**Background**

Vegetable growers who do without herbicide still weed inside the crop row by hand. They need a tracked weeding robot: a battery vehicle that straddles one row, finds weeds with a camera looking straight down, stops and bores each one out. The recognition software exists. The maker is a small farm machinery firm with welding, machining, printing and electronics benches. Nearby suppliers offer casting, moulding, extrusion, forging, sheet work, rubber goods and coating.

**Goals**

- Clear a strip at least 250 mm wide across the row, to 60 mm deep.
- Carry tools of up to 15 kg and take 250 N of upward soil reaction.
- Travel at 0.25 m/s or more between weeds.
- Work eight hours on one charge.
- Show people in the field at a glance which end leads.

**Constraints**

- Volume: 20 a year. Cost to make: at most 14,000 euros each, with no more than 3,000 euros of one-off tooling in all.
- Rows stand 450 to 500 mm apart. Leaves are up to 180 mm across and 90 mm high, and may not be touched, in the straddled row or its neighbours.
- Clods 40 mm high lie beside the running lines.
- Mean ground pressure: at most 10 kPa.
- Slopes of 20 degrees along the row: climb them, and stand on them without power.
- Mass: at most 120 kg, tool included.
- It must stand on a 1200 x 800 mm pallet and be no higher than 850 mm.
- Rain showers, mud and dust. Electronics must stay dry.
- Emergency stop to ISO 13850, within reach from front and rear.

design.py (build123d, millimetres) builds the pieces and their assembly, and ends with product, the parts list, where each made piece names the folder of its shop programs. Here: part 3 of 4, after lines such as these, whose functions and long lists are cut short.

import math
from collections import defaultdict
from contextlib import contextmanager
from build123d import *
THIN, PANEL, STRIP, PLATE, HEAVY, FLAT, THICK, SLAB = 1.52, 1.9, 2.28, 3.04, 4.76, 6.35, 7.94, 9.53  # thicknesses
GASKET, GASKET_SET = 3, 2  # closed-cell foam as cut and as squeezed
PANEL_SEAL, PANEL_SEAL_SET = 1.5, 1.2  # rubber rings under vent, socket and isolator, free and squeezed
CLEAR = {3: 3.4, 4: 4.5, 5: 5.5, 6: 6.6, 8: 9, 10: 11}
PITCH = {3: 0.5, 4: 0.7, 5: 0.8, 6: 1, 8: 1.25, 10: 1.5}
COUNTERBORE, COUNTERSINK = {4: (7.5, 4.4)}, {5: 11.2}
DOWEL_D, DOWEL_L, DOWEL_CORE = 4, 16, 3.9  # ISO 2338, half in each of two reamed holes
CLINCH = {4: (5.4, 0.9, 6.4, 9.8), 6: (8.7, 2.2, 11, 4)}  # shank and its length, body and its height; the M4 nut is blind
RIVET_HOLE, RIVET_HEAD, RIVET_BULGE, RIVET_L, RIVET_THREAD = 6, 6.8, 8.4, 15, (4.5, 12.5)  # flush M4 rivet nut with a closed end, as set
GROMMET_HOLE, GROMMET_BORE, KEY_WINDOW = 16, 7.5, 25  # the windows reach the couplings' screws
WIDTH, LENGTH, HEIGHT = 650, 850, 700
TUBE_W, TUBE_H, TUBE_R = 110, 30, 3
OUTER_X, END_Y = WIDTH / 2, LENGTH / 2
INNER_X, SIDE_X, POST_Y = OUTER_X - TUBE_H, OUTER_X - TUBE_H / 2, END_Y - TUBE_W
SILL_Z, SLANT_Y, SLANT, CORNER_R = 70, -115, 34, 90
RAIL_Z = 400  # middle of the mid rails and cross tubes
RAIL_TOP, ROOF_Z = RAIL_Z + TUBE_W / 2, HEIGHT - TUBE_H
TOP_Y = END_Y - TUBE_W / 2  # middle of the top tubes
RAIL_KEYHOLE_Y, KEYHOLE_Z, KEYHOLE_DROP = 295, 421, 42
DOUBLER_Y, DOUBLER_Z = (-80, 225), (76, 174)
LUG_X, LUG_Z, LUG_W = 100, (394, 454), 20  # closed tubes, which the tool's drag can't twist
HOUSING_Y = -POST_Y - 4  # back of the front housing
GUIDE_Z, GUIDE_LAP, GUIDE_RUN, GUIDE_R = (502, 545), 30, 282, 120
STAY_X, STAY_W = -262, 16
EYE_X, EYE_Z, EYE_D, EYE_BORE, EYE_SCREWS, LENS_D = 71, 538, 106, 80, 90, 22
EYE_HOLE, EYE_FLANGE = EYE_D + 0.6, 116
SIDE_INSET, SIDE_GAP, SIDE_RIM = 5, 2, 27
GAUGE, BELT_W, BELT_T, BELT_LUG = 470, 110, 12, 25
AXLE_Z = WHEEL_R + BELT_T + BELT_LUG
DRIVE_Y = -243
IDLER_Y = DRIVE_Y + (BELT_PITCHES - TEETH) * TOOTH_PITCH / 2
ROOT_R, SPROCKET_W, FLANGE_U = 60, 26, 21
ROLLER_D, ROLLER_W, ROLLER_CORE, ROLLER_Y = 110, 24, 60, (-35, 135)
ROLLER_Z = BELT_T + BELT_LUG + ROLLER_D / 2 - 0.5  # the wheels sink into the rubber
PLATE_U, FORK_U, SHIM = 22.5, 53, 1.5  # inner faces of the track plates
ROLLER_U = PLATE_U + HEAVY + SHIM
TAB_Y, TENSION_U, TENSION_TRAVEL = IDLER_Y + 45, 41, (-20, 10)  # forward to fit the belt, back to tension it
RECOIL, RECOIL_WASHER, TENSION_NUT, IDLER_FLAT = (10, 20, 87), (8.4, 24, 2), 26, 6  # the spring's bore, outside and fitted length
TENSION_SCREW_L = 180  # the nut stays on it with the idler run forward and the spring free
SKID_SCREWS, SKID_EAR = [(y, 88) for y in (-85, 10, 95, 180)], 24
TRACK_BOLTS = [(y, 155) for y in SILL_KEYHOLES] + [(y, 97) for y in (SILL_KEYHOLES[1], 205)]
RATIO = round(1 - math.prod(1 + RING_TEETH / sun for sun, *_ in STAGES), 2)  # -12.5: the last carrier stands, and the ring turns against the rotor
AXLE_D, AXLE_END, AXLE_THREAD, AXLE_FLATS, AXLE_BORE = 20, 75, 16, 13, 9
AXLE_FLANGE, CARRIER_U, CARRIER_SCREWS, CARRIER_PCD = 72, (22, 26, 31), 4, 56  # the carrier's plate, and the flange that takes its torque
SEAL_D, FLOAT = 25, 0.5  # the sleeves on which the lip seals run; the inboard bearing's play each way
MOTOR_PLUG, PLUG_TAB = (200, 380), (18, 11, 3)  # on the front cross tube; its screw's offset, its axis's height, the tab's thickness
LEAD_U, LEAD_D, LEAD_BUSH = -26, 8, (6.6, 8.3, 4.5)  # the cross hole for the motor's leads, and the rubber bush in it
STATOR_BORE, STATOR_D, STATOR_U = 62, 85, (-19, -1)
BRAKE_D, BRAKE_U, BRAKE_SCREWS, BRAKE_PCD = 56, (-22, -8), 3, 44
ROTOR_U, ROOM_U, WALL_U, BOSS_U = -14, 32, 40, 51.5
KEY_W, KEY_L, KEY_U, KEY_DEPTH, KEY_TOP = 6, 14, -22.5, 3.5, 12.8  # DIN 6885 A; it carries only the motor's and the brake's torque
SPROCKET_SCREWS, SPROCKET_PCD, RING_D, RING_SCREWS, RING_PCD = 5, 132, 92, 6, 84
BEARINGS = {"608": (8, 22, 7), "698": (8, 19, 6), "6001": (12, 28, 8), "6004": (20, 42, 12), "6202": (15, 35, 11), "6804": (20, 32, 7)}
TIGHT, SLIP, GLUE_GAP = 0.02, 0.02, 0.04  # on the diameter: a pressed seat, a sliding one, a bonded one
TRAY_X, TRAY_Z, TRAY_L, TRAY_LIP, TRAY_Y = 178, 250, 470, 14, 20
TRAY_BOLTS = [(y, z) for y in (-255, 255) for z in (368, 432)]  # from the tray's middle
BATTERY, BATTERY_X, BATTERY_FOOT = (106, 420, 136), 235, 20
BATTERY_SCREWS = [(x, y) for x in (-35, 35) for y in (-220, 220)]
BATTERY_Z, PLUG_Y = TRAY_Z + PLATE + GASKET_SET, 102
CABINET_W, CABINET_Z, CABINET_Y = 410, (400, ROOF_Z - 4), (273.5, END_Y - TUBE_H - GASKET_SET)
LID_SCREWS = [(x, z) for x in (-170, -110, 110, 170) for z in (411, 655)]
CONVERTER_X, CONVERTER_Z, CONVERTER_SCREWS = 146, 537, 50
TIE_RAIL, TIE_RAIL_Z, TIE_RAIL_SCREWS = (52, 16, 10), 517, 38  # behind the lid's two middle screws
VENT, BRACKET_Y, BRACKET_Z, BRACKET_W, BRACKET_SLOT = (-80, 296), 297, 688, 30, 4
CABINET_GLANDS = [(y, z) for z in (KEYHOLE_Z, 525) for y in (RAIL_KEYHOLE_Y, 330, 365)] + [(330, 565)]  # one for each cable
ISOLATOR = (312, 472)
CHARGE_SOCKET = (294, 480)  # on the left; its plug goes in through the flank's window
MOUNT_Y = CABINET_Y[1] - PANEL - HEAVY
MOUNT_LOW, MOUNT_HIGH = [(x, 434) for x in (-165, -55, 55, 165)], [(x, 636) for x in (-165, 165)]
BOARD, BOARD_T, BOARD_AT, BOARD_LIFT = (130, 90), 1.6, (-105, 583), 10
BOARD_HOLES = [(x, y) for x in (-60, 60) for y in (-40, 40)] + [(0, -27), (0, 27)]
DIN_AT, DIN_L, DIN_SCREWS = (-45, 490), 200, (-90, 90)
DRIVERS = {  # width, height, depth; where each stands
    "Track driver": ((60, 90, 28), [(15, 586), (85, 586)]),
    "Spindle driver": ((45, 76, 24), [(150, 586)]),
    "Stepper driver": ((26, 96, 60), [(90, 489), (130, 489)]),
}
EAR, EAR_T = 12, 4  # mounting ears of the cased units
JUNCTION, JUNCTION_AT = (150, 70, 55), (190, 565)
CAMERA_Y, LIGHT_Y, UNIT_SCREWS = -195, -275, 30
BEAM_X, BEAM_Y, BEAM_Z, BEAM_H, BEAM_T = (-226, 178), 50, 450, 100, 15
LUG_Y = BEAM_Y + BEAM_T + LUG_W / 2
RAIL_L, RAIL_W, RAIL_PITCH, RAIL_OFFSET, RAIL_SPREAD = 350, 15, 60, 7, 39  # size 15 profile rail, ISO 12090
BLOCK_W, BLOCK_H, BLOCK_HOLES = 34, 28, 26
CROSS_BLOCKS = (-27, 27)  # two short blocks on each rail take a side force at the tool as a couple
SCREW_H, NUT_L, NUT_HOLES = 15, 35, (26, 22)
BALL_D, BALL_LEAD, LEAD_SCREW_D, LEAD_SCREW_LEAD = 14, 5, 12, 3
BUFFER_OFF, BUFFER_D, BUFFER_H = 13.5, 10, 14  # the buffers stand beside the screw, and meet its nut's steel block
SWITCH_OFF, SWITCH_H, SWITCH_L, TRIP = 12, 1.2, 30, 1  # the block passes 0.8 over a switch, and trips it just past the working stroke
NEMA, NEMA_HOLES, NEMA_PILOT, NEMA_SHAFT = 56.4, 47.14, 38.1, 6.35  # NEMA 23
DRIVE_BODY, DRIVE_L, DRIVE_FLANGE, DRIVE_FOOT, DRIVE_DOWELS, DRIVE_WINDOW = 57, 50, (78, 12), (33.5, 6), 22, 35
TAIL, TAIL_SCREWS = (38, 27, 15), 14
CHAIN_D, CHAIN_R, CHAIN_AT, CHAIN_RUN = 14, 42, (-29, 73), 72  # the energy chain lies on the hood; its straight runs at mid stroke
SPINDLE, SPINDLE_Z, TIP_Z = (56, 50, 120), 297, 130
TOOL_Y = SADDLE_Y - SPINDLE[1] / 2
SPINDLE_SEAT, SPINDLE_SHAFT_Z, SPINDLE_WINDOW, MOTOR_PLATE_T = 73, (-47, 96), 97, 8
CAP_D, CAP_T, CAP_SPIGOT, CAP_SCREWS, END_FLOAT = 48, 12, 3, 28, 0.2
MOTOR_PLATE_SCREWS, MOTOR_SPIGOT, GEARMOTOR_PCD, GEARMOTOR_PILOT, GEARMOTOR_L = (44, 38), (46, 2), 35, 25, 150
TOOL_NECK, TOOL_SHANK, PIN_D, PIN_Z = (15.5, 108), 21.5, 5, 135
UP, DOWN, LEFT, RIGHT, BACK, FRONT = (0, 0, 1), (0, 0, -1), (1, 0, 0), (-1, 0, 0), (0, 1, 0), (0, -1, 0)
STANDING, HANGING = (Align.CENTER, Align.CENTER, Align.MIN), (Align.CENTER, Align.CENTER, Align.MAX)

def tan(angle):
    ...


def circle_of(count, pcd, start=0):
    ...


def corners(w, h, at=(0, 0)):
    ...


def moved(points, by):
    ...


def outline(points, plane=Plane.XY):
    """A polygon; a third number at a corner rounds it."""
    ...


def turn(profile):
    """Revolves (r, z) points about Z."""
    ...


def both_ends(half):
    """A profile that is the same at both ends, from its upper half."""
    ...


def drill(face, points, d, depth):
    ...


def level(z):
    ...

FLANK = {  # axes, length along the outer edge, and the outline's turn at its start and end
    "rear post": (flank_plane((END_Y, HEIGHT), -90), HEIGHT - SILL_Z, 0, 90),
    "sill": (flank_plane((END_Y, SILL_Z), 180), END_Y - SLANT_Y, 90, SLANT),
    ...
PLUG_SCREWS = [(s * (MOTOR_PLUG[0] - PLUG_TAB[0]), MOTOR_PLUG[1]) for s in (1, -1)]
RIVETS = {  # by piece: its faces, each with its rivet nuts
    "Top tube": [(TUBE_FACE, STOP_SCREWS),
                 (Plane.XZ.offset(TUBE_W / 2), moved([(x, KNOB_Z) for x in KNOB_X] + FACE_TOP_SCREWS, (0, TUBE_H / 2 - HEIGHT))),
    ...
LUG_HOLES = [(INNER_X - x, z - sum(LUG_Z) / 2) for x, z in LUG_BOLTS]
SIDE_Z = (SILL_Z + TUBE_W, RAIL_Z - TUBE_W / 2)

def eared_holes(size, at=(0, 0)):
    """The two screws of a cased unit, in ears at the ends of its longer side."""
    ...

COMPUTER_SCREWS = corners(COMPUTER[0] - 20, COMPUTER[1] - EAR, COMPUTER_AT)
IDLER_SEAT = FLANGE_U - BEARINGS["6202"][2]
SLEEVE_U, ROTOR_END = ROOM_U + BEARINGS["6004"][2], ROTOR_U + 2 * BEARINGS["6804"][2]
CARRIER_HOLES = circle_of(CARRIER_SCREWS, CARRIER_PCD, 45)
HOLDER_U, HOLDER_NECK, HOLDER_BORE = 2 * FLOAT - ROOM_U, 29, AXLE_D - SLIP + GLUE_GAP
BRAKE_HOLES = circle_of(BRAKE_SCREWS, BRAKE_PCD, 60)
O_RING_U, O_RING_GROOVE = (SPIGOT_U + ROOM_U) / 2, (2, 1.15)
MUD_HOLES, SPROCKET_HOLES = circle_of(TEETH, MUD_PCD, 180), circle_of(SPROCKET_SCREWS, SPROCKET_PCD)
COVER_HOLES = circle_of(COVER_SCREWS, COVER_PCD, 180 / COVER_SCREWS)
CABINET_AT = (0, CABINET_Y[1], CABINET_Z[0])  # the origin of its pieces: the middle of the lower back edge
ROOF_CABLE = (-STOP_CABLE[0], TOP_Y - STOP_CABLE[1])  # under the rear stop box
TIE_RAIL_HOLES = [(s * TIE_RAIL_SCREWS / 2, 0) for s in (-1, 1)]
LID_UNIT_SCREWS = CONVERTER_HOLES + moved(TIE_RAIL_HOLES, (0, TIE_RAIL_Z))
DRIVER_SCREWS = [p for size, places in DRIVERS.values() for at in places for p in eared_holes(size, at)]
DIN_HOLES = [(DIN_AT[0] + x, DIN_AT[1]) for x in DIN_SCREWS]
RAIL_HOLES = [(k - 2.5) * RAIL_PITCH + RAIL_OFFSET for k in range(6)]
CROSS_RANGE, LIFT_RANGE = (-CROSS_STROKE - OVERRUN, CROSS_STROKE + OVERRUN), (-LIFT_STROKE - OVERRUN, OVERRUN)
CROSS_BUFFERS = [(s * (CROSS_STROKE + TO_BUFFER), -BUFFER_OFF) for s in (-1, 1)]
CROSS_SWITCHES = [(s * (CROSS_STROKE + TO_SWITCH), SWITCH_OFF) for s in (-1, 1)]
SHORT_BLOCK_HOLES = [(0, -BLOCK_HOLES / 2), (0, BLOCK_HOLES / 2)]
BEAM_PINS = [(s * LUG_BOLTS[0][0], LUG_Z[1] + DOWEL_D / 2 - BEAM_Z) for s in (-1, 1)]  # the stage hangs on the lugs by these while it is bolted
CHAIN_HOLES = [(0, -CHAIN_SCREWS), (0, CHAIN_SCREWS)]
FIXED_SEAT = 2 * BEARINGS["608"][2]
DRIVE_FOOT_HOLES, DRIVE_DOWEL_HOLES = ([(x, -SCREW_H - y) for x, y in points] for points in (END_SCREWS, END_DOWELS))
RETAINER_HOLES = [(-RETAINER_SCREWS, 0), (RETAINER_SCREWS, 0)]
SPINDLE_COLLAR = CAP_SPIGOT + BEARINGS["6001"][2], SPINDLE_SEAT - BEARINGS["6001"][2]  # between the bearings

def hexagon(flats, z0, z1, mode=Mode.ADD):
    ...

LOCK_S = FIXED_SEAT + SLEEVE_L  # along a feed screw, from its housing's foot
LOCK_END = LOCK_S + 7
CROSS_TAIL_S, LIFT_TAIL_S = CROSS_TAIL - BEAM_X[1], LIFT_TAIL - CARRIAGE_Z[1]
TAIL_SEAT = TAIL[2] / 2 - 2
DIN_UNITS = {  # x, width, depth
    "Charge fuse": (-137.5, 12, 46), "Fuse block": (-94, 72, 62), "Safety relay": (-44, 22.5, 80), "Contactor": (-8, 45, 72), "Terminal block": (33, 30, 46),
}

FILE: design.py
def make_gland():
    with BuildPart() as gland:
        turn([(0, -8), (8, -8), (8, 0), (7.6, 0), (7.6, 5.5), (10.6, 5.5), (10.6, 19), (7.6, 25), (0, 25)])
        hexagon(19, 0, 3.5)
        drill(level(25), [(0, 0)], 10, 33)
    return gland.part


def make_antenna():
    with BuildPart() as antenna:
        turn([(0, -10), (8, -10), (8, 0), (25, 0), (25, 16, 8), (0, 16)])
    return antenna.part


def make_service_socket():
    with BuildPart() as socket:
        turn([(0, -14), (6.5, -14), (6.5, -8), (8, -8), (8, 0), (10, 0), (10, 3), (8, 3), (8, 18, 2), (0, 18)])
    return socket.part


def make_grommet(wall):
    r, bore = GROMMET_HOLE / 2, GROMMET_BORE / 2
    with BuildPart() as grommet:
        turn([(bore, 1.5), (r + 2.5, 1.5, 1), (r + 2.5, 0), (r, 0), (r, -wall), (r + 0.8, -wall), (r - 1, -wall - 2), (bore, -wall - 2)])
    return grommet.part


def make_motor_plug():
    """Plug and socket are drawn as one."""
    offset, high, t = PLUG_TAB
    with BuildPart() as plug:
        turn(both_ends([(9.5, 1), (10.5, 1), (10.5, 22), (5.5, 36), (GROMMET_BORE / 2, 36)]))
        extrude(outline([(-3, -7), (offset + 6, -7, 3), (offset + 6, 7, 3), (-3, 7)], Plane.XZ.offset(high - t)), t, dir=FRONT)
        drill(Plane.XZ.offset(high), [(offset, 0)], CLEAR[4], t)
    return plug.part


def make_vent():
    with BuildPart() as vent:
        turn([(3, -8), (8, -8), (8, 0), (11, 0), (11, 16, 3), (0, 16), (0, 12), (3, 12)])
    return vent.part


def make_stop_button():
    with BuildPart() as button:
        turn([(0, -36), (10, -36), (10, -12), (11, -12), (11, 0), (15, 0), (15, 4), (11, 4), (11, 8), (20, 9), (20, 20, 8), (0, 22)])
    return button.part


def make_reset_button():
    with BuildPart() as button:
        turn([(0, -22), (7, -22), (7, -12), (8, -12), (8, 0), (11, 0), (11, 3, 1), (8, 3), (8, 5, 1), (0, 5)])
    return button.part


def make_isolator():
    """Stands behind its panel, whose inner face is Z = 0."""
    with BuildPart() as isolator:
        turn([(0, -38), (22, -38), (22, 0), (11, 0), (11, 12), (4, 12), (4, 24), (0, 24)])
    return isolator.part


def make_isolator_key():
    with BuildPart() as key:
        turn([(0, 26), (24, 26, 3), (24, 14), (4, 14), (4, 24), (0, 24)])
        with Locations((0, 0, 26)):
            Box(46, 10, 16, align=STANDING)
    return key.part


def make_charge_socket():
    with BuildPart() as socket:
        turn([(0, -24), (9, -24), (9, -12), (11, -12), (11, 0), (15, 0), (15, 3), (13, 3), (13, 14, 2), (0, 14)])
    return socket.part


PLUG, PLUG_POLES = (55, 25, 80), 13


def make_battery():
    w, length, h = BATTERY
    with BuildPart() as battery:
        Box(w, length, h, align=STANDING)
        fillet(battery.edges().filter_by(Axis.Z), 8)
        Box(w - 16, length + 2 * BATTERY_FOOT, 6, align=STANDING)
        drill(level(6), BATTERY_SCREWS, CLEAR[6], 6)
        with Locations((0, PLUG_Y - TRAY_Y, h)):
            Box(PLUG[0], PLUG[1] - 2 * TIGHT, 10, align=HANGING, mode=Mode.SUBTRACT)
    return battery.part


def make_battery_plug():
    with BuildPart() as plug:
        Box(*PLUG, align=STANDING)
        with Locations((0, 0, PLUG[2])), GridLocations(1, PLUG[1], 1, 2):
            Box(PLUG[0] - 12, 6, 30, align=HANGING, mode=Mode.SUBTRACT)
        drill(level(PLUG[2]), [(s * PLUG_POLES, 0) for s in (-1, 1)], 5.2, PLUG[2])
    return plug.part


def make_eye_lamp():
    """Its flange, Z = 0, bears on a gasket behind the face."""
    with BuildPart() as lamp:
        with BuildSketch():
            RectangleRounded(EYE_FLANGE, EYE_FLANGE, 6)
        extrude(amount=-10)
        turn([(0, 4), (EYE_BORE / 2, 4), (EYE_BORE / 2, 0), (48, 0), (48, -30), (30, -50), (0, -50)])
        drill(Plane.XY, corners(EYE_SCREWS, EYE_SCREWS), 4, 8)
    return lamp.part


def make_eye_ring():
    with BuildPart() as ring:
        turn([(EYE_BORE / 2, 0), (EYE_D / 2, 0), (EYE_D / 2, 9, 4), (EYE_BORE / 2, 9, 4)])
    return ring.part


def make_eye_lenses():
    with BuildPart() as lens:
        turn([(0, 4), (LENS_D / 2 - 0.3, 4), (LENS_D / 2 - 0.3, 11, 6), (0, 11)])
    with BuildPart() as lenses:
        with Locations((0, 0, 4)):
            Box(2 * LENS_D, 6, 1, align=STANDING)
        with GridLocations(LENS_D, 1, 3, 1):
            add(lens.part)
    return lenses.part


def make_camera():
    with BuildPart() as camera:
        Box(44, 44, 40, align=HANGING)
        turn([(0, -40), (16, -40), (16, -62), (14, -62), (13, -58), (0, -58)])
        drill(Plane.XY, [(s * UNIT_SCREWS / 2, 0) for s in (-1, 1)], 4, 8)
    return camera.part


def make_work_light():
    with BuildPart() as light:
        Box(110, 44, 28, align=HANGING)
        with Locations((0, 0, -28)), GridLocations(26, 1, 4, 1):
            Cone(11, 6, 4, align=STANDING, mode=Mode.SUBTRACT)
        drill(Plane.XY, [(s * UNIT_SCREWS / 2, 0) for s in (-1, 1)], 4, 8)
    return light.part


# ---------------------------------------------------------------- list of pieces

STEEL, SHAFT_STEEL, ALLOY_STEEL, STAINLESS = "mild steel S235", "steel C45", "alloy steel 42CrMo4", "stainless steel 304"
SHEET_ALLOY, BAR_ALLOY, ACETAL, FOAM = "aluminium 5052-H32", "aluminium 6061-T6", "acetal (POM)", "foam"
GRAPHITE, BLUE, GREY, SLATE, BLACK = "#625c56 paint", "#1e9bf0 paint", "#7c8085 paint", "#34373c paint", "#1d1f22 paint"
WELDMENT = ["Rear post left", "Rear post right", "Front post left", "Front post right", "Sill", "Slant tube", "Mid rail", "Rail sleeve", "Top tube",
            "Front cross tube", "Rear cross tube", "Doubler", "Track boss", "Beam lug", "Lug sleeve", "Guide stay"]
WELDED_SHEET = ["Heel cap", "Toe cap", "Nose cap", "Panel frame", "Side frame left", "Side frame right", "Front housing"]
MADE = [  # material, finish, pieces
    (BAR_ALLOY, GRAPHITE, WELDMENT),
    (SHEET_ALLOY, GRAPHITE, WELDED_SHEET),
    (SHEET_ALLOY, BLACK, ["Cable guide"]),
    (STEEL, BLACK, ["Chain bracket"]),
    (STEEL, "#8a857e paint", ["Stop box", "Stop box end", "Cabinet bracket", "Track plate left", "Track plate right"]),
    (STEEL, "zinc steel", ["Bearing retainer", "Tension nut"]),
    (STAINLESS, "stainless steel", ["Track spacer", "Idler axle", "Seal sleeve", "Bearing sleeve"]),
    (SHAFT_STEEL, "zinc steel", ["Drive axle", "Rotor bell", "Wheel axle"]),
    (SHAFT_STEEL, "blackened steel", ["Weeding screw"]),
    (ALLOY_STEEL, "blackened steel", ["Spindle shaft"]),
    (SHEET_ALLOY, BLUE, ["Face panel", "Side panel", "Beak"]),
    (SHEET_ALLOY, SLATE, ["Rear panel", "Battery tray", "Camera bracket", "Lift cover", "Beam hood"]),
    (SHEET_ALLOY, GREY, ["Cabinet", "Cabinet side left", "Cabinet side right", "Cabinet lid"]),
    (SHEET_ALLOY, "aluminium", ["Mounting plate"]),
    (SHEET_ALLOY, "black anodised", ["Guide ring"]),
    (BAR_ALLOY, "aluminium", ["Cross beam", "Drive housing", "Tail block", "Spindle spacer", "Face stiffener", "Stator holder"]),
    (BAR_ALLOY, "black anodised", ["Hub shell", "Hub cover", "Carriage plate", "Lift plate", "Saddle", "Spindle housing", "Spindle cap", "Motor plate"]),
    (ACETAL, "black plastic", ["Sprocket", "Idler", "Guide skid"]),
    (ACETAL, "#4a2026 plastic", ["Bumper knob"]),
    (FOAM, "black rubber", ["Face gasket", "Eye gasket", "Lid gasket", "Cabinet gasket", "Stop gasket", "Battery pad"]),  # closed-cell EPDM
    ("FR4", "green plastic", ["Control board"]),
]
CAP_SCREWS_USED = [(4, 10), (4, 12), (4, 16), (4, 20), (4, 30), (4, 35), (5, 16), (5, 20), (5, 25), (5, 40), (6, 30), (6, 60), (8, 35), (10, 80)]
BUTTON_SCREWS_USED = [(3, 6), (4, 5), (4, 8), (4, 10), (4, 12), (4, 16), (4, 20), (6, 16), (6, 40)]


def thread(d, start, end, pitch=None, male=False):
    return {"male": male, "d": d, "pitch": pitch or PITCH[d], "from": list(start), "to": list(end)}


def tapped(points, d, z0, z1):
    return [thread(d, (*p, z0), (*p, z1)) for p in points]


def neck(d, z0, z1, pitch=1.5, male=True):
    return [thread(d, (0, 0, z0), (0, 0, z1), pitch, male)]


def unit(name, finish, material, grams, threads=None):
    return {"bought": name, "finish": finish, "material": material, "grams": grams, **({"threads": threads} if threads else {})}

def list_pieces():
    pieces = {name: {"folder": name.lower().replace(" ", "_"), "material": material, "finish": finish} for material, finish, names in MADE for name in names}
    standard = {f"Cap screw M{d}x{n}": f"ISO4762 M{d}x{n}" for d, n in CAP_SCREWS_USED}
    standard |= {f"Button screw M{d}x{n}": f"ISO7380 M{d}x{n}" for d, n in BUTTON_SCREWS_USED}
    standard |= {f"{ring} ring {n}": f"BEARING {n}" for n in BEARINGS for ring in ("Inner", "Outer")}
    standard |= {"Tension screw": f"ISO4017 M8x{TENSION_SCREW_L}", "Carrier screw": "ISO10642 M5x12", "Axle nut": "ISO4032 M16x1.5",
                 "Lock nut": "ISO4032 M8x1", "Switch nut": "ISO4035 M8x1", "Dowel": "ISO2338 4x16", "Hub O ring": "ORING 97x1.5", "Gland": "GLAND M16"}
    pair = [(s * UNIT_SCREWS / 2, 0) for s in (-1, 1)]
    nut_threads = [thread(4, (x, BLOCK_H - SCREW_H, z), (x, BLOCK_H - SCREW_H - 7, z)) for x, z in corners(*NUT_HOLES)]
    hub_motor, brake = "frameless brushless motor 8518 with Hall sensors, 24 V 350 W, 2.4 N m", "spring-applied hollow brake 56 x 14, 24 V 7 W, 1.5 N m"
    reducer = "two-stage hollow planetary reducer 12.5:1, module 1, suns 28 and 32, ring 80, 60 N m"
    wheel, guide, lamp = "scooter wheel 110 x 24", "stainless profile rail guide size 15 with wipers, 350 long", "LED lamp with halo ring and plug, 12 V 10 W IP67"
    ball, lead = "stainless ball screw 14 x 5, nut with wipers in a steel block", "stainless lead screw Tr12 x 3, bronze nut with wipers in a steel block"
    stepper, cross_stepper = (f"stepper motor NEMA 23 with encoder, socket and a shaft 15 long, IP65, 24 V {rating}" for rating in ("4 A, 1.2 N m", "3 A, 0.6 N m"))
    gearmotor = "geared DC motor 26:1 with socket, IP65, 24 V 150 W, 150 rpm, 7.5 N m"
    return pieces | {name: {"bought": size, **({"finish": "stainless steel"} if "screw" in name else {})} for name, size in standard.items()} | {
        "Rivet nut": unit("closed-end flush rivet nut M4 for walls of 1.5 to 3.5", "zinc steel", "steel", 2, neck(4, -RIVET_THREAD[0], -RIVET_THREAD[1], 0.7, False)) | {"set": True},
        "Blind nut": unit("blind self-clinching nut M4", "zinc steel", "steel", 1.7, neck(4, -CLINCH[4][1], 7, 0.7, False)),
        "Clinch nut": unit("self-clinching nut M6, long shank", "zinc steel", "steel", 2.6, neck(6, -CLINCH[6][1], CLINCH[6][3], 1, False)),
        "Limiter M4": unit("spacer ring 4.2 x 7 x 2", "stainless steel", STAINLESS, 0.4),
        "Limiter M6": unit("spacer ring 6.4 x 12 x 2", "stainless steel", STAINLESS, 1.3),
        "Wheel screw": unit("flanged button screw ISO 7380-2 M5 x 12", "stainless steel", STAINLESS, 2.8, neck(5, 0, -12, 0.8)),
        "Track": unit("rubber track belt 110 x 33 x 52", "#4d4842 rubber", "rubber", 3900),
        "Wheel core": unit(wheel, "#a3202c plastic", "PA6-GF30", 55),
        "Wheel tyre": unit(wheel, "#c4ab84 plastic", "TPU", 150),
        "Wheel spacer": unit("bearing spacer 8 x 11.5 x 10", "aluminium", "aluminium", 1.4),
        "Wheel shim": unit("shim washer 8 x 12 x 1.5", "stainless steel", STAINLESS, 0.7),
        "Idler shim": unit("shim washer DIN 988 15 x 21 x 1.5", "stainless steel", STAINLESS, 2),
        "Recoil spring": unit("die spring ISO 10243 20 x 102 red, 44.2 N/mm, 30.6 of travel", "#a3202c paint", "spring steel", 99),
        "Recoil washer": unit("washer ISO 7093 8.4 x 24 x 2", "stainless steel", STAINLESS, 6.3),
        "Stator": unit(hub_motor, "copper", "steel", 400),
        "Magnet ring": unit(hub_motor, "steel", "steel", 95),
        "Brake": unit(brake, "zinc steel", "steel", 135, tapped([(x, -y) for x, y in BRAKE_HOLES], 4, BRAKE_U[0], BRAKE_U[0] + 7)),
        "Brake disc": unit(brake, "#4a4038 plastic", "phenolic laminate", 6),
        "Reducer sun": unit(reducer, "steel", "steel", 19),
        "Reducer carrier": unit(reducer, "steel", "steel", 340, tapped(CARRIER_HOLES, 5, CARRIER_U[1], CARRIER_U[1] - 8.5)),
        "Reducer ring": unit(reducer, "blackened steel", "steel", 400, tapped(circle_of(RING_SCREWS, RING_PCD), 4, ROOM_U, ROOM_U - 9)),
        "Key": unit("parallel key DIN 6885 A 6 x 6 x 14", "steel", "steel", 3.6),
        "Circlip": unit("snap ring DIN 9925 20 x 1.2, a circlip without eyes", "blackened steel", "spring steel", 1),
        "Axle seal": unit("rubber seal for a 7.5 cable in a 9 bore", "black rubber", "rubber EPDM", 0.3),
        "Lead bush": unit("rubber cable bush for an 8 hole", "black rubber", "rubber EPDM", 0.1),
        "Motor plug": unit("keyed ten-pole inline plug and socket with screw tab, three poles of 45 A, IP67", "black plastic", "PA6", 45),
        "Hub seal": unit("shaft lip seal 25 x 42 x 6", "black rubber", "rubber NBR", 9),
        "Spindle seal": unit("shaft lip seal 12 x 24 x 7", "black rubber", "rubber NBR", 4),
        "Guide rail": unit(guide, "stainless steel", "steel", 505),
        "Guide block": unit(guide, "steel", "steel", 180, tapped(corners(BLOCK_HOLES, BLOCK_HOLES), 4, BLOCK_H, BLOCK_H - 6)),
        "Short block": unit(guide, "steel", "steel", 110, tapped(SHORT_BLOCK_HOLES, 4, BLOCK_H, BLOCK_H - 6)),
        "Ball screw": unit(ball, "stainless steel", "steel", 405, neck(8, LOCK_END, FIXED_SEAT + 1, 1)),
        "Ball nut": unit(ball, "steel", "steel", 180, nut_threads),
        "Lead screw": unit(lead, "stainless steel", "steel", 210, neck(8, LOCK_END, FIXED_SEAT + 1, 1)),
        "Lead nut": unit(lead, "steel", "steel", 210, nut_threads),
        "Feed coupling": unit("clamp coupling 20 x 20, bores 6.35, 1.5 N m", "aluminium", "aluminium", 15),
        "Spindle coupling": unit("jaw coupling 30 x 35, clamp hubs, bores 12 with flats, 12.5 N m, 25 N m peak", "aluminium", "aluminium", 52),
        "Stepper": unit(stepper, BLACK, "steel", 785),
        "Stepper shaft": unit(stepper, "steel", "steel", 15),
        "Cross stepper": unit(cross_stepper, BLACK, "steel", 585),
        "Cross stepper shaft": unit(cross_stepper, "steel", "steel", 15),
        "Gearmotor": unit(gearmotor, BLACK, "steel", 1100, tapped(circle_of(4, GEARMOTOR_PCD), 4, 0, 8)),
        "Gearmotor shaft": unit(gearmotor, "steel", "steel", 50),
        "Saddle spacer": unit("spacer sleeve 6.4 x 12 x 7", "stainless steel", STAINLESS, 4.5),
        "Hood spacer": unit("spacer sleeve 4.2 x 8 x 10", "aluminium", "aluminium", 1),
        "Chain end": unit("end bracket with strain relief for an energy chain 14, R42", "black plastic", "PA6-GF30", 12, tapped(CHAIN_HOLES, 4, 0, 8)),
        "Cable clamp": unit("block clamp for a 6 cable, with M4 insert", "black plastic", "PA6", 3, neck(4, 0, 8, 0.7, False)),
        "Tool pin": unit("spring pin ISO 8752 5 x 20", "steel", "spring steel", 2),
        "Buffer": unit("rubber-jacketed steel bush 5 x 10 x 14", "black rubber", "steel", 4),
        "Window plug": unit("ribbed blanking plug 25", "black plastic", "LDPE", 1.3),
        "End switch": unit("flush inductive proximity switch M8 x 1 with plug, range 1.5, 24 V 10 mA, IP67", "chrome", "brass", 9,
                           neck(8, -SWITCH_H, SWITCH_L - SWITCH_H, 1)),
        "Battery": unit("LiFePO4 battery 25.6 V 36 Ah with protection board, 60 A fuse and thermistor", "#22252b plastic", "ABS", 8600),
        "Battery plug": unit("two-pole keyed battery plug 120 A", "#8e1f2c plastic", "PC", 110),
        "Track driver": unit("brushless servo driver with CAN and brake output, 24 V 40 A peak", BLACK, "aluminium", 150),
        "Spindle driver": unit("DC motor driver with 5 V inputs, current limit and current output, 24 V 15 A", BLACK, "aluminium", 80),
        "Stepper driver": unit("closed-loop stepper driver with 5 V inputs, current limit and alarm output, 24 V 4.2 A", BLACK, "aluminium", 170),
        "Computer": unit("embedded GPU computer with Wi-Fi and Ethernet, 12 V 15 W, fanless", BLACK, "aluminium", 650),
        "Junction box": unit("junction box, 24 terminals and six keyed sockets", "black plastic", "PA6", 220),
        "Antenna": unit("puck antenna 2.4 and 5 GHz with sealed M16 stud, IP67", "black plastic", "ASA", 45, neck(16, 0, -10)),
        "Service socket": unit("M12 Ethernet panel socket with cap and seal, IP67", "chrome", "brass", 25, neck(16, 0, -8)),
        "Converter": unit("DC converter 24 V to 12 V, 60 W", "aluminium", "aluminium", 120, tapped([(s * CONVERTER_SCREWS / 2, 0) for s in (-1, 1)], 4, 0, 8)),
        "Tie rail": unit("cable tie rail with two blind M4 inserts", "black plastic", "PA6", 9, tapped(TIE_RAIL_HOLES, 4, 0, 8)),
        "DIN rail": unit("top hat rail 35 x 7.5", "zinc steel", "steel", 70),
        "Charge fuse": unit("fuse terminal with rail clip, 20 A", "#d8d8d0 plastic", "PA6", 35),
        "Fuse block": unit("fuse block with rail clip and minus bar, 50 A main and eight branch fuses", "#d8d8d0 plastic", "PA6", 220),
        "Safety relay": unit("two-channel safety relay with rail clip, 24 V 2 W", "#e6c21e plastic", "PA6", 150),
        "Contactor": unit("DC contactor with rail clip, 80 A, coil 24 V 4 W", "#3a3d42 plastic", "PA6", 380),
        "Terminal block": unit("terminal block with rail clip, 80 A", "#3c64b4 plastic", "PA6", 90),
        "Standoff": unit("hex standoff M3 x 10, male and female", "brass", "brass", 2, neck(3, 0, -4, 0.5) + neck(3, BOARD_LIFT, BOARD_LIFT - 7, 0.5, False)),
        "Gland nut": unit("panel lock nut M16 x 1.5", "black plastic", "PA6", 1, neck(16, 0, 4, male=False)),
        "Button nut": unit("panel lock nut M22 x 1.5", "black plastic", "PA6", 2, neck(22, 0, 4, male=False)),
        "Panel seal M16": unit("sealing ring 16 x 21 x 1.5", "black rubber", "rubber EPDM", 0.25),
        "Panel seal M22": unit("sealing ring 22 x 30 x 1.5", "black rubber", "rubber EPDM", 0.55),
        "Grommet": unit("sealing grommet IP67 for a 16 hole in a 3 mm wall, stretched on a 7.5 cable", "black rubber", "rubber EPDM", 1.5),
        "Roof grommet": unit("sealing grommet IP67 for a 16 hole in 2 mm sheet, stretched on a 7.5 cable", "black rubber", "rubber EPDM", 1.3),
        "Sealing washer": unit("aluminium sealing ring DIN 7603 A 4 x 8 x 1", "aluminium", "aluminium", 0.1),
        "Vent": unit("pressure vent M16 x 1.5", "black plastic", "PA6", 6, neck(16, 0, -8)),
        "Stop button": unit("emergency stop button 22 mm, three break contacts on plug-in terminals, 24 V 2 A, IP67", "#b0182e plastic", "PA6", 40, neck(22, 0, -12)),
        "Reset button": unit("push button 16 mm, 24 V 1 A, IP67", "#6e1a20 plastic", "PA6", 12, neck(16, 0, -12)),
        "Isolator": unit("battery isolator switch 100 A", "black plastic", "PA6", 140, neck(22, 0, 12)),
        "Isolator key": unit("isolator key", "#8e1f2c plastic", "PA6", 30),
        "Charge socket": unit("charge socket with pilot contacts and cap, 30 V 20 A", "black plastic", "PA6", 25, neck(22, 0, -12)),
        "Eye lamp": unit(lamp, "#26282c paint", "aluminium", 380, tapped(corners(EYE_SCREWS, EYE_SCREWS), 4, 0, -8)),
        "Eye ring": unit(lamp, "white plastic", "PC", 30),
        "Eye lenses": unit(lamp, "#dfe4ea plastic", "PC", 8),
        "Camera": unit("sealed USB camera 5 V 2 W", BLACK, "aluminium", 130, tapped(pair, 4, 0, -8)),
        "Work light": unit("LED work light 12 V 12 W IP67", BLACK, "aluminium", 180, tapped(pair, 4, 0, -8)),
    }


# ---------------------------------------------------------------- assembly, in the order in which it is done

PLACES, BODIES, JOINS, BENCHES = defaultdict(list), {"portal": []}, [], [[]]
JOINTS, COUPLES, DRIVES, STOPS, TYRES = [], [], [], [], []
SIDES = {"left": 1, "right": -1}
SEAL_SUNK = (PANEL_SEAL_SET - PANEL_SEAL) / 2  # a sealing ring is drawn free, half its squeeze into each face
OVER_THE_SILL = [[0, 0, 40], [0, -150, 0]]  # the way through the opening of the cabinet or the front housing


def on(point, way, across=None):
    return Plane(point, x_dir=across, z_dir=way).location


def toward(place, sign=1):
    return tuple(round(v * sign, 6) + 0.0 for v in Plane(place).z_dir)


def copy(piece, place, body="portal"):
    PLACES[piece].append(place)
    name = f"{piece}-{len(PLACES[piece])}"
    BODIES.setdefault(body, []).append(name)
    return name


def step(names, way=None, travel=150, **how):
    """One step of the order: from one way, or along a path of moves given from its place outward."""
    BENCHES[-1].append({"put": list(names), **({"from": list(way), "travel": travel} if way else {}), **how})


def put(piece, place, way=None, travel=150, body="portal", **how):
    name = copy(piece, place, body)
    step([name], way, travel, **how)
    return name


def drive_in(piece, places, body="portal", travel=120, then=()):
    """Screws, nuts and glands, each along its own axis; then is the rest of the way, if that is not yet outside."""
    names = [copy(piece, place, body) for place in places]
    for way in dict.fromkeys(map(toward, places)):
        batch = [name for name, place in zip(names, places) if toward(place) == way]
        if then:
            step(batch, path=[[v * travel for v in way], *then])
        else:
            step(batch, way, travel)
    return names


def join(how, name, *others):
    JOINS.extend([name, other, how] for other in others)


def clinch(piece, sheet, places, then=()):
    join("press", sheet, *drive_in(piece, places, travel=20, then=then))


def grommet(host, place, travel=60, piece="Grommet"):
    join("snap", put(piece, place, toward(place), travel), host)


@contextmanager
def bench(name, way=None, travel=150, **how):
    """What is built aside and then put in as one."""
    BENCHES.append([])
    yield
    steps = BENCHES.pop()
    BENCHES[-1].append({"group": name, "steps": steps})
    step(["@" + name], way, travel, **how)


def bearing(size, place, way, inner_body, outer_body, seat=None):
    """Its outer ring is pressed into the seat, if one is named."""
    rings = copy(f"Inner ring {size}", place, inner_body), copy(f"Outer ring {size}", place, outer_body)
    step(rings, way)
    if seat:
        join("press", rings[1], seat)
    return rings[0]


def hinge(name, moves, at, axis, parent="portal"):
    JOINTS.append({"name": name, "type": "hinge", "on": parent, "moves": moves, "at": list(at), "axis": list(axis)})


def at_points(place, points, z=0):
    return [place * Pos(x, y, z) for x, y in points]


def flipped(places):
    return [place * Rot(180, 0, 0) for place in places]


def facing(y, way=FRONT):
    """A plane across the robot whose X and Y are the robot's x and z; seen from behind, x is reversed."""
    return on((0, y, 0), way, LEFT if way == FRONT else RIGHT)


def weld_flank(side):
    s = SIDES[side]
    shift, inward = Pos((s - 1) * SIDE_X, 0, 0), (-s, 0, 0)
    place = {name: shift * plane.location for name, (plane, *_) in FLANK.items()}
    sill = put("Sill", place["sill"])
    doubler = put("Doubler", on((s * INNER_X, sum(DOUBLER_Y) / 2, sum(DOUBLER_Z) / 2), inward, BACK), inward)
    join("weld", doubler, sill, *drive_in("Track boss", [on((s * (INNER_X - PLATE), y, z), inward) for y, z in TRACK_BOLTS]))
    rear = put(f"Rear post {side}", place["rear post"], UP)
    slant = put("Slant tube", place["slant"], FRONT)
    front = put(f"Front post {side}", place["front post"], UP)
    with bench(f"{side} mid rail", inward):
        rail = put("Mid rail", place["mid rail"])
        join("weld", rail, *drive_in("Rail sleeve", [on((s * SIDE_X, y, z), inward) for y, z in moved(TRAY_BOLTS, (TRAY_Y, 0))]))
    join("weld", sill, rear, slant)
    join("weld", front, slant, rail)
    join("weld", rear, rail)
    for piece, name, tubes in (("Heel cap", "sill", (rear, sill)), ("Toe cap", "slant", (sill, slant)), ("Nose cap", "front post", (slant, front))):
        angle = FLANK[name][2]
        centre = place[name] * Pos(CORNER_R * tan(angle / 2), TUBE_W / 2 - CORNER_R, 0) * Rot(0, 0, 90)
        join("weld", put(piece, centre, tuple(Plane(centre * Rot(0, 0, angle / 2)).x_dir), 40), *tubes)
    seat = OUTER_X - SIDE_INSET
    join("weld", put(f"Side frame {side}", on((s * seat - PANEL * (s > 0), 0, SIDE_Z[0]), LEFT, BACK), inward), sill, slant, rail, rear)
    root = on((s * INNER_X, LUG_Y, sum(LUG_Z) / 2), (0, s, 0), inward)
    with bench(f"{side} lug", inward):
        lug = put("Beam lug", root)
        join("weld", lug, *drive_in("Lug sleeve", at_points(root, LUG_HOLES)))
    join("weld", lug, rail)
    if s < 0:
        stay = put("Guide stay", on((STAY_X, LUG_Y + THICK / 2, LUG_Z[1]), FRONT, LEFT), UP)
        join("weld", stay, lug)
        join("weld", put("Cable guide", Pos(-INNER_X, POST_Y, GUIDE_Z[0]), LEFT), stay, rear)
    return front, rear


def weld_portal():
    """MIG welded on a fixture that holds the bosses' and lugs' faces in line; it is drilled, tapped and coated afterwards."""
    with bench("right flank"):
        right = weld_flank("right")
    with bench("left flank", LEFT):
        left = weld_flank("left")
    for end, name, turned in ((0, "Front", Rot(0, 0, 0)), (1, "Rear", Rot(0, 0, 180))):
        out, posts = (FRONT, BACK)[end], (left[end], right[end])
        cross = put(f"{name} cross tube", turned * on((0, TUBE_H / 2 - END_Y, RAIL_Z), FRONT, LEFT), out)
        top = put("Top tube", turned * Pos(0, -TOP_Y, HEIGHT - TUBE_H / 2), UP)
        join("weld", cross, *posts)
        join("weld", top, *posts)
        if name == "Front":
            with bench("front housing", BACK):
                housing = put("Front housing", Pos(0, HOUSING_Y, RAIL_TOP))
                clinch("Blind nut", housing, flipped(at_points(facing(HOUSING_Y), COMPUTER_SCREWS + eared_holes(JUNCTION, JUNCTION_AT))))
            join("weld", housing, top, cross, *posts)
        join("weld", put("Panel frame", turned * on((0, PANEL - END_Y, RAIL_TOP), FRONT, LEFT), out), top, cross, *posts)


def fit_out_portal():
    """Rivet nuts and grommets go into the coated frame."""
    for piece, faces in RIVETS.items():
        for k, place in enumerate(PLACES[piece], 1):
            seats = [seat for face, points in faces for seat in at_points(place * face.location, points)]
            for nut in drive_in("Rivet nut", seats):
                join("stake", nut, f"{piece}-{k}")
    for k, s in enumerate((-1, 1), 1):
        hole = Vector(ROOF_CABLE) * s
        grommet(f"Top tube-{k}", Pos(hole.X, hole.Y, HEIGHT))
        join("snap", put("Grommet", on((hole.X, hole.Y, ROOF_Z), DOWN), path=[[0, 0, -60], [0, -150, 0]]), f"Top tube-{k}")
        for y in (-RAIL_KEYHOLE_Y, RAIL_KEYHOLE_Y):
            grommet(f"Mid rail-{k}", on((s * INNER_X, y, KEYHOLE_Z), (-s, 0, 0)))


def build_hub_drive(side, hub):
    """The stator, the brake and the reducer's carrier stand on the axle; the rotor drives the sun, and the ring turns the hub."""
    out, inward, shell_body, rotor_body = toward(hub), toward(hub, -1), f"{side} hub", f"{side} rotor"
    inboard = hub * Rot(180, 0, 0)
    axle = put("Drive axle", hub)
    join("press", put("Axle seal", hub * Pos(0, 0, -AXLE_END), inward), axle)
    mouth = hub * on((AXLE_BORE / 2, 0, LEAD_U), LEFT)
    join("press", put("Lead bush", mouth, toward(mouth)), axle)
    sun, carrier, ring = copy("Reducer sun", hub, rotor_body), copy("Reducer carrier", hub), copy("Reducer ring", hub, shell_body)
    step([sun, carrier, ring], inward)
    drive_in("Carrier screw", at_points(hub, CARRIER_HOLES, CARRIER_U[2]))
    join("snap", put("Circlip", hub * Pos(0, 0, ROTOR_END), inward), axle)
    with bench(f"{side} rotor", inward):
        bell = put("Rotor bell", hub, body=rotor_body)
        magnets = put("Magnet ring", hub * Pos(0, 0, STATOR_U[0]), inward, body=rotor_body)
        join("glue", magnets, bell)
        for u in (ROTOR_U + BEARINGS["6804"][2], ROTOR_U):
            bearing("6804", hub * Pos(0, 0, u), inward, "portal", rotor_body, bell)
    join("glue", sun, bell)
    put("Key", hub * on((KEY_DEPTH - AXLE_D / 2, 0, KEY_U), RIGHT, UP), path=[[0, 0, -KEY_DEPTH - 1], [v * 80 for v in inward]])
    with bench(f"{side} stator", inward):
        holder, stator = put("Stator holder", hub), put("Stator", hub, out)
        step([copy("Brake", hub), copy("Brake disc", hub, rotor_body)], out)
        drive_in("Cap screw M4x10", at_points(inboard, BRAKE_HOLES, -HOLDER_U - 1 - COUNTERBORE[4][1]))
    join("glue", holder, stator, axle)
    for piece, end, room in (("Hub cover", hub, ROOM_U), ("Hub shell", inboard, ROOM_U - FLOAT)):
        with bench(f"{side} {piece.lower()}", toward(end)):
            half = put(piece, hub, body=shell_body)
            bearing("6004", end * Pos(0, 0, room), toward(end, -1), "portal", shell_body, half)
            join("press", put("Hub seal", end * on((0, 0, BOSS_U), DOWN), toward(end), body=shell_body), half)
            if piece == "Hub cover":
                put("Hub O ring", hub * Pos(0, 0, O_RING_U), inward, body=shell_body)
    drive_in("Sealing washer", at_points(hub, circle_of(RING_SCREWS, RING_PCD), WALL_U), shell_body)
    drive_in("Cap screw M4x16", at_points(hub, circle_of(RING_SCREWS, RING_PCD), WALL_U + 1) + at_points(hub, COVER_HOLES, WALL_U), shell_body)
    drive_in("Seal sleeve", [end * Pos(0, 0, SLEEVE_U) for end in (hub, inboard)])
    sprocket = put("Sprocket", hub, inward, body=shell_body)
    put("Guide ring", inboard * Pos(0, 0, SPROCKET_W / 2), inward, body=shell_body)
    drive_in("Cap screw M5x40", at_points(inboard, SPROCKET_HOLES, SPROCKET_W / 2 + THICK), shell_body)
    hinge(f"{side} track", shell_body, hub.position, LEFT)
    hinge(f"{side} rotor", rotor_body, hub.position, LEFT)
    COUPLES.append({"follows": f"{side} rotor", "drive": f"{side} track", "ratio": RATIO, "between": [sun, ring], "unit": True})
    # 2.4 N m x 12.5 x 0.9; 0.3 m/s is 220 degrees a second. Without power each brake holds 18 N m at its sprocket, enough for a slope of 24 degrees
    DRIVES.append({"joint": f"{side} track", "by": [stator, magnets], "rated": 27, "peak": 50, "speed": 220, "brake": True})
    return sprocket


def build_track_plate(hand, x):
    """A track plate with its guide skid; hand is the side of the track on which it stands."""
    k = SIDES[hand]
    put(f"Track plate {hand}", Pos(x, 0, 0))
    put("Guide skid", on((x + k * (PLATE_U - THICK / 2) - THICK / 2, 0, 0), LEFT, BACK), (-k, 0, 0))
    drive_in("Wheel screw", [on((x + k * (PLATE_U - THICK), y, z), (-k, 0, 0)) for y, z in SKID_SCREWS])


def build_track(side):
    """The belt runs open, without a guard."""
    s = SIDES[side]
    x, out, inward = s * GAUGE / 2, (s, 0, 0), (-s, 0, 0)
    inner, outer = ("right", "left")[::s]
    hub, idler_at, wheels = on((x, DRIVE_Y, AXLE_Z), out, UP), on((x, IDLER_Y, AXLE_Z), out, BACK), []
    build_track_plate(inner, x)
    with bench(f"{side} drive", out):
        sprocket = build_hub_drive(side, hub)
    with bench(f"{side} idler", out):
        idler = put("Idler", idler_at, body=f"{side} idler")
        put("Idler axle", idler_at, out)
        for end in (idler_at, idler_at * Rot(180, 0, 0)):
            bearing("6202", end * Pos(0, 0, IDLER_SEAT), toward(end), "portal", f"{side} idler", idler)
            put("Idler shim", end * Pos(0, 0, FLANGE_U), toward(end))
    hinge(f"{side} idler", f"{side} idler", idler_at.position, LEFT)
    wheels.append((f"{side} idler", idler))
    drive_in("Wheel axle", [on((x, y, ROLLER_Z), out) for y in ROLLER_Y])
    drive_in("Track spacer", [on((x, y, z), out) for y, z in TRACK_BOLTS])
    with bench(f"{side} outer plate", out):
        build_track_plate(outer, x)
    drive_in("Axle nut", [on((x + k * (FORK_U + HEAVY), DRIVE_Y, AXLE_Z), (k, 0, 0)) for k in (-1, 1)])
    # Each tension screw is set by its head alone and has a locking patch. It draws a spring against the idler's axle, 15 short of its free
    # length, which tensions the belt and leaves 15 of recoil for soil or a stone under it
    drive_in("Tension screw", [on((x + k * TENSION_U, TAB_Y, AXLE_Z), BACK, UP) for k in (-1, 1)], travel=TENSION_SCREW_L + 30)
    seats = [on((x + k * TENSION_U, IDLER_Y - IDLER_FLAT, AXLE_Z), FRONT, UP) for k in (-1, 1)]
    for piece, ahead in (("Recoil washer", 0), ("Recoil spring", RECOIL_WASHER[2]), ("Tension nut", RECOIL_WASHER[2] + RECOIL[2])):
        drive_in(piece, [seat * Pos(0, 0, ahead) for seat in seats], travel=TENSION_SCREW_L - 45)
    for y, row in zip(ROLLER_Y, ("front", "rear")):
        for way, edge in ((out, "outer"), (inward, "inner")):
            name, stub = f"{side} {row} {edge} wheel", on((x, y, ROLLER_Z), way)
            middle = stub * Pos(0, 0, ROLLER_U + ROLLER_W / 2)
            put("Wheel shim", stub * Pos(0, 0, ROLLER_U - SHIM), way)
            with bench(name, way):
                core, tyre = copy("Wheel core", middle, name), copy("Wheel tyre", middle, name)
                step([core, tyre])
                put("Wheel spacer", middle * Pos(0, 0, -5), way)
                for end in (middle, middle * Rot(180, 0, 0)):
                    bearing("608", end * Pos(0, 0, 5), toward(end), "portal", name, core)
            drive_in("Wheel screw", [stub * Pos(0, 0, ROLLER_U + ROLLER_W)])
            hinge(name, name, middle.position, LEFT)
            wheels.append((name, tyre))
    # The endless belt is slipped over the wheels with the idler run forward; it is drawn standing still with the portal
    belt = put("Track", Pos(x, DRIVE_Y, AXLE_Z), in_place="wound")
    COUPLES.extend({"follows": name, "drive": f"{side} track", "between": [wheel, sprocket], "belt": belt} for name, wheel in wheels)
    TYRES.append([f"{side} track", sprocket])


def fit_track(side):
    s = SIDES[side]
    with bench(f"{side} track unit", path=[[-s * 130, 0, 0], [0, -950, 0]]):
        build_track(side)
    drive_in("Cap screw M10x80", [on((s * (GAUGE / 2 - PLATE_U - HEAVY), y, z), (-s, 0, 0)) for y, z in TRACK_BOLTS])
    wall, (x, z) = TUBE_H - END_Y, PLUG_SCREWS[s < 0]
    put("Motor plug", on((s * MOTOR_PLUG[0], wall + PLUG_TAB[1], z), (0, 0, -s), (-s, 0, 0)), BACK)
    drive_in("Button screw M4x12", [on((x, wall + PLUG_TAB[2], z), BACK)])


def fit_battery(side):
    s = SIDES[side]
    floor = Pos(s * BATTERY_X, TRAY_Y, 0)
    bolts = moved(TRAY_BOLTS, (TRAY_Y, 0))
    with bench(f"{side} tray", path=[[-s * 200, 0, 0], [0, 0, 480]]):
        tray = put("Battery tray", Pos(s * INNER_X, TRAY_Y, TRAY_Z) * Rot(0, 0, 90 - s * 90))
        clinch("Clinch nut", tray, [on((s * (INNER_X - PLATE), y, z), (-s, 0, 0)) for y, z in bolts] + flipped(at_points(floor, BATTERY_SCREWS, TRAY_Z)))
        put("Battery pad", floor * Pos(0, 0, TRAY_Z + PLATE), UP, 220)
        drive_in("Limiter M6", at_points(floor, BATTERY_SCREWS, TRAY_Z + PLATE), travel=220)
        put("Battery", floor * Pos(0, 0, BATTERY_Z), UP, 220)
        drive_in("Button screw M6x16", at_points(floor, BATTERY_SCREWS, BATTERY_Z + 6))
    drive_in("Button screw M6x40", [on((s * OUTER_X, y, z), (s, 0, 0)) for y, z in bolts])


def through_panel(piece, places, t, nut="Gland nut", travel=45, then=(), seal=None):
    """A gland, vent or button from outside, and its nut from behind the panel; glands, antennas and buttons have seals of their own."""
    if seal:
        drive_in(seal, [place * Pos(0, 0, SEAL_SUNK) for place in places], travel=60)
    drive_in(piece, [place * Pos(0, 0, PANEL_SEAL_SET if seal else 0) for place in places], travel=60)
    drive_in(nut, flipped([place * Pos(0, 0, -t) for place in places]), travel=travel, then=then)


def build_electrics():
    plate = facing(MOUNT_Y)
    put("Mounting plate", facing(MOUNT_Y + HEAVY) * Pos(0, CABINET_Z[0], 0))
    posts = at_points(plate, moved(BOARD_HOLES, BOARD_AT))
    drive_in("Standoff", posts)
    put("Control board", plate * Pos(*BOARD_AT, BOARD_LIFT), FRONT)
    drive_in("Button screw M3x6", [post * Pos(0, 0, BOARD_LIFT + BOARD_T) for post in posts])
    for piece, (_, places) in DRIVERS.items():
        drive_in(piece, at_points(plate, places))
    drive_in("Button screw M4x8", at_points(plate, DRIVER_SCREWS, EAR_T))
    rail = put("DIN rail", plate * Pos(*DIN_AT, 0), FRONT)
    drive_in("Button screw M4x5", at_points(plate, DIN_HOLES, 1))
    for piece, (x, *_) in reversed(DIN_UNITS.items()):  # they clip on from the front; drawn rigid and slid on
        join("clamp", put(piece, plate * Pos(x, DIN_AT[1], 0), RIGHT, 260), rail)


def fit_cabinet():
    x, front, roof = CABINET_W / 2, CABINET_Y[0], CABINET_Z[1]
    tube = facing(END_Y - TUBE_H)
    put("Cabinet gasket", tube * Pos(0, CABINET_Z[0], 0), FRONT)
    drive_in("Limiter M4", at_points(tube, MOUNT_LOW))
    with bench("cabinet", path=[[0, -100, 0], [0, 0, 330]]):
        body = put("Cabinet", Pos(CABINET_AT))
        clinch("Blind nut", body, flipped(at_points(facing(front + PANEL), LID_SCREWS)), [[CABINET_W, 0, 0]])
        clinch("Blind nut", body, flipped(at_points(facing(CABINET_Y[1]), MOUNT_HIGH)) + [on((0, BRACKET_Y, roof - PANEL), DOWN)], [[CABINET_W, 0, 0]])
        for side, s in SIDES.items():  # TIG welded
            join("weld", put(f"Cabinet side {side}", Pos(s * x, 0, 0) * Pos(CABINET_AT), (s, 0, 0)), body)
        *glands, antenna = [on((s * x, y, z), (s, 0, 0)) for s in (-1, 1) for y, z in CABINET_GLANDS]
        through_panel("Gland", glands, PANEL, then=OVER_THE_SILL)
        through_panel("Antenna", [antenna], PANEL, then=OVER_THE_SILL)
        through_panel("Vent", [Pos(*VENT, roof)], PANEL, then=[[0, -150, 0]], seal="Panel seal M16")
        grommet(body, Pos(*ROOF_CABLE, roof), piece="Roof grommet")
        with bench("electrics", FRONT):
            build_electrics()
        drive_in("Button screw M4x12", at_points(facing(MOUNT_Y), MOUNT_HIGH))
        through_panel("Charge socket", [on((x, *CHARGE_SOCKET), LEFT, UP)], PANEL, "Button nut", 30, [[0, -150, 0]], "Panel seal M22")
        switch, way_in = on((PANEL + PANEL_SEAL_SET - x, *ISOLATOR), RIGHT, UP), [[28, 0, 0], [0, -10, 0], [20, 0, 0], [0, -120, 0]]
        put("Panel seal M22", switch * Pos(0, 0, SEAL_SUNK), path=way_in)
        isolator = put("Isolator", switch, path=way_in)
        drive_in("Button nut", [switch * Pos(0, 0, PANEL_SEAL_SET + PANEL)])
        join("press", put("Isolator key", switch, RIGHT), isolator)  # it is pushed on and turned to lock
    drive_in("Button screw M4x20", at_points(facing(MOUNT_Y), MOUNT_LOW), travel=200)
    put("Cabinet bracket", Pos(0, POST_Y, roof), UP)
    drive_in("Button screw M4x10", [Pos(0, BRACKET_Y, roof + STRIP)])
    drive_in("Button screw M4x12", [on((0, POST_Y - STRIP, BRACKET_Z), FRONT)])
    lid = facing(front - GASKET_SET)
    put("Lid gasket", facing(front) * Pos(0, CABINET_Z[0], 0), FRONT, 60)
    drive_in("Limiter M4", at_points(facing(front), LID_SCREWS))
    with bench("lid", path=[[0, -40, 0], [0, 0, 330]]):
        cover = put("Cabinet lid", lid * Pos(0, CABINET_Z[0], 0))
        # A heat-conducting adhesive under the converters and the tie rail also seals their screws' holes
        join("glue", cover, *drive_in("Converter", flipped(at_points(lid, [(s * CONVERTER_X, CONVERTER_Z) for s in (-1, 1)]))))
        join("glue", cover, *drive_in("Tie rail", flipped(at_points(lid, [(0, TIE_RAIL_Z)]))))
        drive_in("Button screw M4x10", at_points(lid, LID_UNIT_SCREWS, PLATE))
    drive_in("Button screw M4x12", at_points(lid, LID_SCREWS, PLATE))


def build_feed(name, kind, stepper, lead, plate, foot, tail, nut_at, base, slide):
    """A feed screw with its bearings, coupling and stepper; foot is its housing's place on the plate's end."""
    out, back, turning = toward(foot), toward(foot, -1), f"{name} screw"
    join("press", plate, *drive_in("Dowel", at_points(foot, DRIVE_DOWEL_HOLES, -DOWEL_L / 2), base))
    with bench(f"{name} feed", path=[[v * (DOWEL_L / 2 + 1) for v in out], [0, -150, 0]]):
        housing = put("Drive housing", foot, body=base)
        for s in (BEARINGS["608"][2], 0):
            bearing("608", foot * Pos(0, 0, s), back, turning, base, housing)
        put("Bearing retainer", foot * Pos(0, 0, -STRIP), back, body=base)
        drive_in("Button screw M4x8", flipped(at_points(foot, RETAINER_HOLES, -STRIP)), base)
        with bench(turning, back):  # the floating bearing is pressed on while the screw's other end stands on the anvil
            screw, nut = copy(f"{kind} screw", foot, turning), copy(f"{kind} nut", foot * Pos(0, 0, nut_at), slide)
            step([screw, nut])
            join("press", bearing("698", foot * Pos(0, 0, tail + TAIL_SEAT - BEARINGS["698"][2]), back, turning, base), screw)
        put("Bearing sleeve", foot * Pos(0, 0, FIXED_SEAT), out, body=turning)
        drive_in("Lock nut", [foot * Pos(0, 0, LOCK_S)], turning)
        coupling = put("Feed coupling", foot * Pos(0, 0, DRIVE_WINDOW), out, body=turning)
        motor, shaft = copy(stepper, foot * Pos(0, 0, DRIVE_L), base), copy(f"{stepper} shaft", foot * Pos(0, 0, DRIVE_L), turning)
        step([motor, shaft], out)
        join("clamp", coupling, screw, shaft)
        drive_in("Cap screw M5x16", at_points(foot, corners(NEMA_HOLES, NEMA_HOLES), DRIVE_L + 5), base)
        window = foot * on((0, DRIVE_BODY / 2, DRIVE_WINDOW), BACK)
        join("press", put("Window plug", window, toward(window), body=base), housing)
        put("Tail block", foot * Pos(0, 0, tail), back, body=base)
    drive_in("Cap screw M5x20", at_points(foot, DRIVE_FOOT_HOLES, DRIVE_FLANGE[1]), base)
    top = TAIL[1] - SCREW_H - COUNTERBORE[4][1]
    drive_in("Cap screw M4x30", [foot * on((s * TAIL_SCREWS, top, tail), BACK) for s in (-1, 1)], base)
    hinge(turning, turning, foot.position, out, base)
    COUPLES.append({"follows": turning, "drive": name, "ratio": -360 / lead, "between": [screw, nut], "unit": True})
    return [motor, shaft], nut


def build_guide(place, block, blocks, base, slide):
    """A rail, screwed down against its shoulder; its blocks are run on from the end."""
    along = tuple(Plane(place).x_dir * -1)
    put("Guide rail", place, FRONT, body=base)
    drive_in("Cap screw M4x20", at_points(place, [(x, 0) for x in RAIL_HOLES], RAIL_W - 5.3), base)
    for x in sorted(blocks, reverse=True):
        put(block, place * Pos(x, 0, 0), along, 400, body=slide)


def fit_ends(joint, ends, nut, face, t, buffers, switches, base):
    drive_in("End switch", flipped(at_points(face, switches)), base)
    drive_in("Switch nut", flipped(at_points(face, switches, -t)), base)
    bushes = drive_in("Buffer", at_points(face, buffers), base)
    drive_in("Cap screw M5x25", at_points(face, buffers, BUFFER_H), base)
    STOPS.extend({"joint": joint, "at": at, "between": [nut, bush]} for at, bush in zip(ends, bushes))


def fit_chain_end(z, t, body):
    top = Pos(*CHAIN_AT, z)
    put("Chain end", top, UP, body=body)
    drive_in("Button screw M4x8", flipped(at_points(top, CHAIN_HOLES, -t)), body, 20)

def build_spindle():
    foot, h = Pos(0, TOOL_Y, SPINDLE_Z), SPINDLE[2]
    housing = put("Spindle housing", foot, body="lift")
    with bench("spindle shaft", DOWN):
        shaft = put("Spindle shaft", foot, body="spindle")
        put("Spindle spacer", foot * Pos(0, 0, SPINDLE_COLLAR[0]), UP, body="lift")
        for z, way in ((SPINDLE_COLLAR[1], UP), (CAP_SPIGOT, DOWN)):
            join("press", bearing("6001", foot * Pos(0, 0, z), way, "spindle", "lift"), shaft)
    with bench("spindle cap", DOWN):
        cap = put("Spindle cap", foot, body="lift")
        join("press", put("Spindle seal", foot * Pos(0, 0, -CAP_T), DOWN, body="lift"), cap)
    drive_in("Cap screw M4x20", flipped(at_points(foot, corners(CAP_SCREWS, CAP_SCREWS), -CAP_T)), "lift")
    coupling = put("Spindle coupling", foot * Pos(0, 0, SPINDLE_WINDOW), UP, body="spindle")
    with bench("gearmotor", UP):
        put("Motor plate", foot * Pos(0, 0, h), body="lift")
        motor, output = (copy(piece, foot * Pos(0, 0, h + MOTOR_PLATE_T), body) for piece, body in (("Gearmotor", "lift"), ("Gearmotor shaft", "spindle")))
        step([motor, output], UP)
        drive_in("Cap screw M4x12", flipped(at_points(foot, circle_of(4, GEARMOTOR_PCD), h - MOTOR_SPIGOT[1] + COUNTERBORE[4][1])), "lift")
    join("clamp", coupling, shaft, output)
    drive_in("Cap screw M4x16", at_points(foot, corners(*MOTOR_PLATE_SCREWS), h + MOTOR_PLATE_T), "lift")
    join("press", put("Window plug", foot * on((0, -SPINDLE[1] / 2, SPINDLE_WINDOW), FRONT), FRONT, body="lift"), housing)
    tool = put("Weeding screw", Pos(0, TOOL_Y, TIP_Z), DOWN, body="spindle")
    # A slotted spring pin, in the tool's unhardened shank; it is drawn solid at the hole's size
    join("press", put("Tool pin", on((0, TOOL_Y, TIP_Z + PIN_Z), LEFT), LEFT, body="spindle"), tool, shaft)
    hinge("spindle", "spindle", (0, TOOL_Y, SPINDLE_Z), DOWN, "lift")
    # 0.36 N m x 26 x 0.8, and 14 N m at the driver's 15 A; shearing the whole plug out of firm soil takes 11 N m
    DRIVES.append({"joint": "spindle", "by": [motor, output], "rated": 7.5, "peak": 14, "speed": 900, "brake": False})


def build_cross_slide():
    beam = facing(BEAM_Y) * Pos(0, BEAM_Z, 0)
    JOINTS.append({"name": "cross", "type": "slide", "on": "portal", "moves": "carriage", "at": [0, BEAM_Y - SCREW_H, BEAM_Z], "axis": LEFT,
                   "range": list(CROSS_RANGE)})
    plate = put("Cross beam", beam)
    join("press", plate, *drive_in("Dowel", flipped(at_points(beam, BEAM_PINS, DOWEL_L / 2 - BEAM_T))))
    for s in (-1, 1):
        build_guide(beam * Pos(0, s * RAIL_SPREAD, 0), "Short block", CROSS_BLOCKS, "portal", "carriage")
    foot = on((BEAM_X[1], BEAM_Y - SCREW_H, BEAM_Z), LEFT, UP)
    motor, nut = build_feed("cross", "Ball", "Cross stepper", BALL_LEAD, plate, foot, CROSS_TAIL_S, -BEAM_X[1], "portal", "carriage")
    fit_ends("cross", CROSS_RANGE, nut, beam, BEAM_T, CROSS_BUFFERS, CROSS_SWITCHES, "portal")
    # 0.2 N m at 1200 rpm; the driver limits the torque to 0.3 N m at every speed
    DRIVES.append({"joint": "cross", "by": motor, "rated": 200, "peak": 340, "speed": 100, "brake": False})
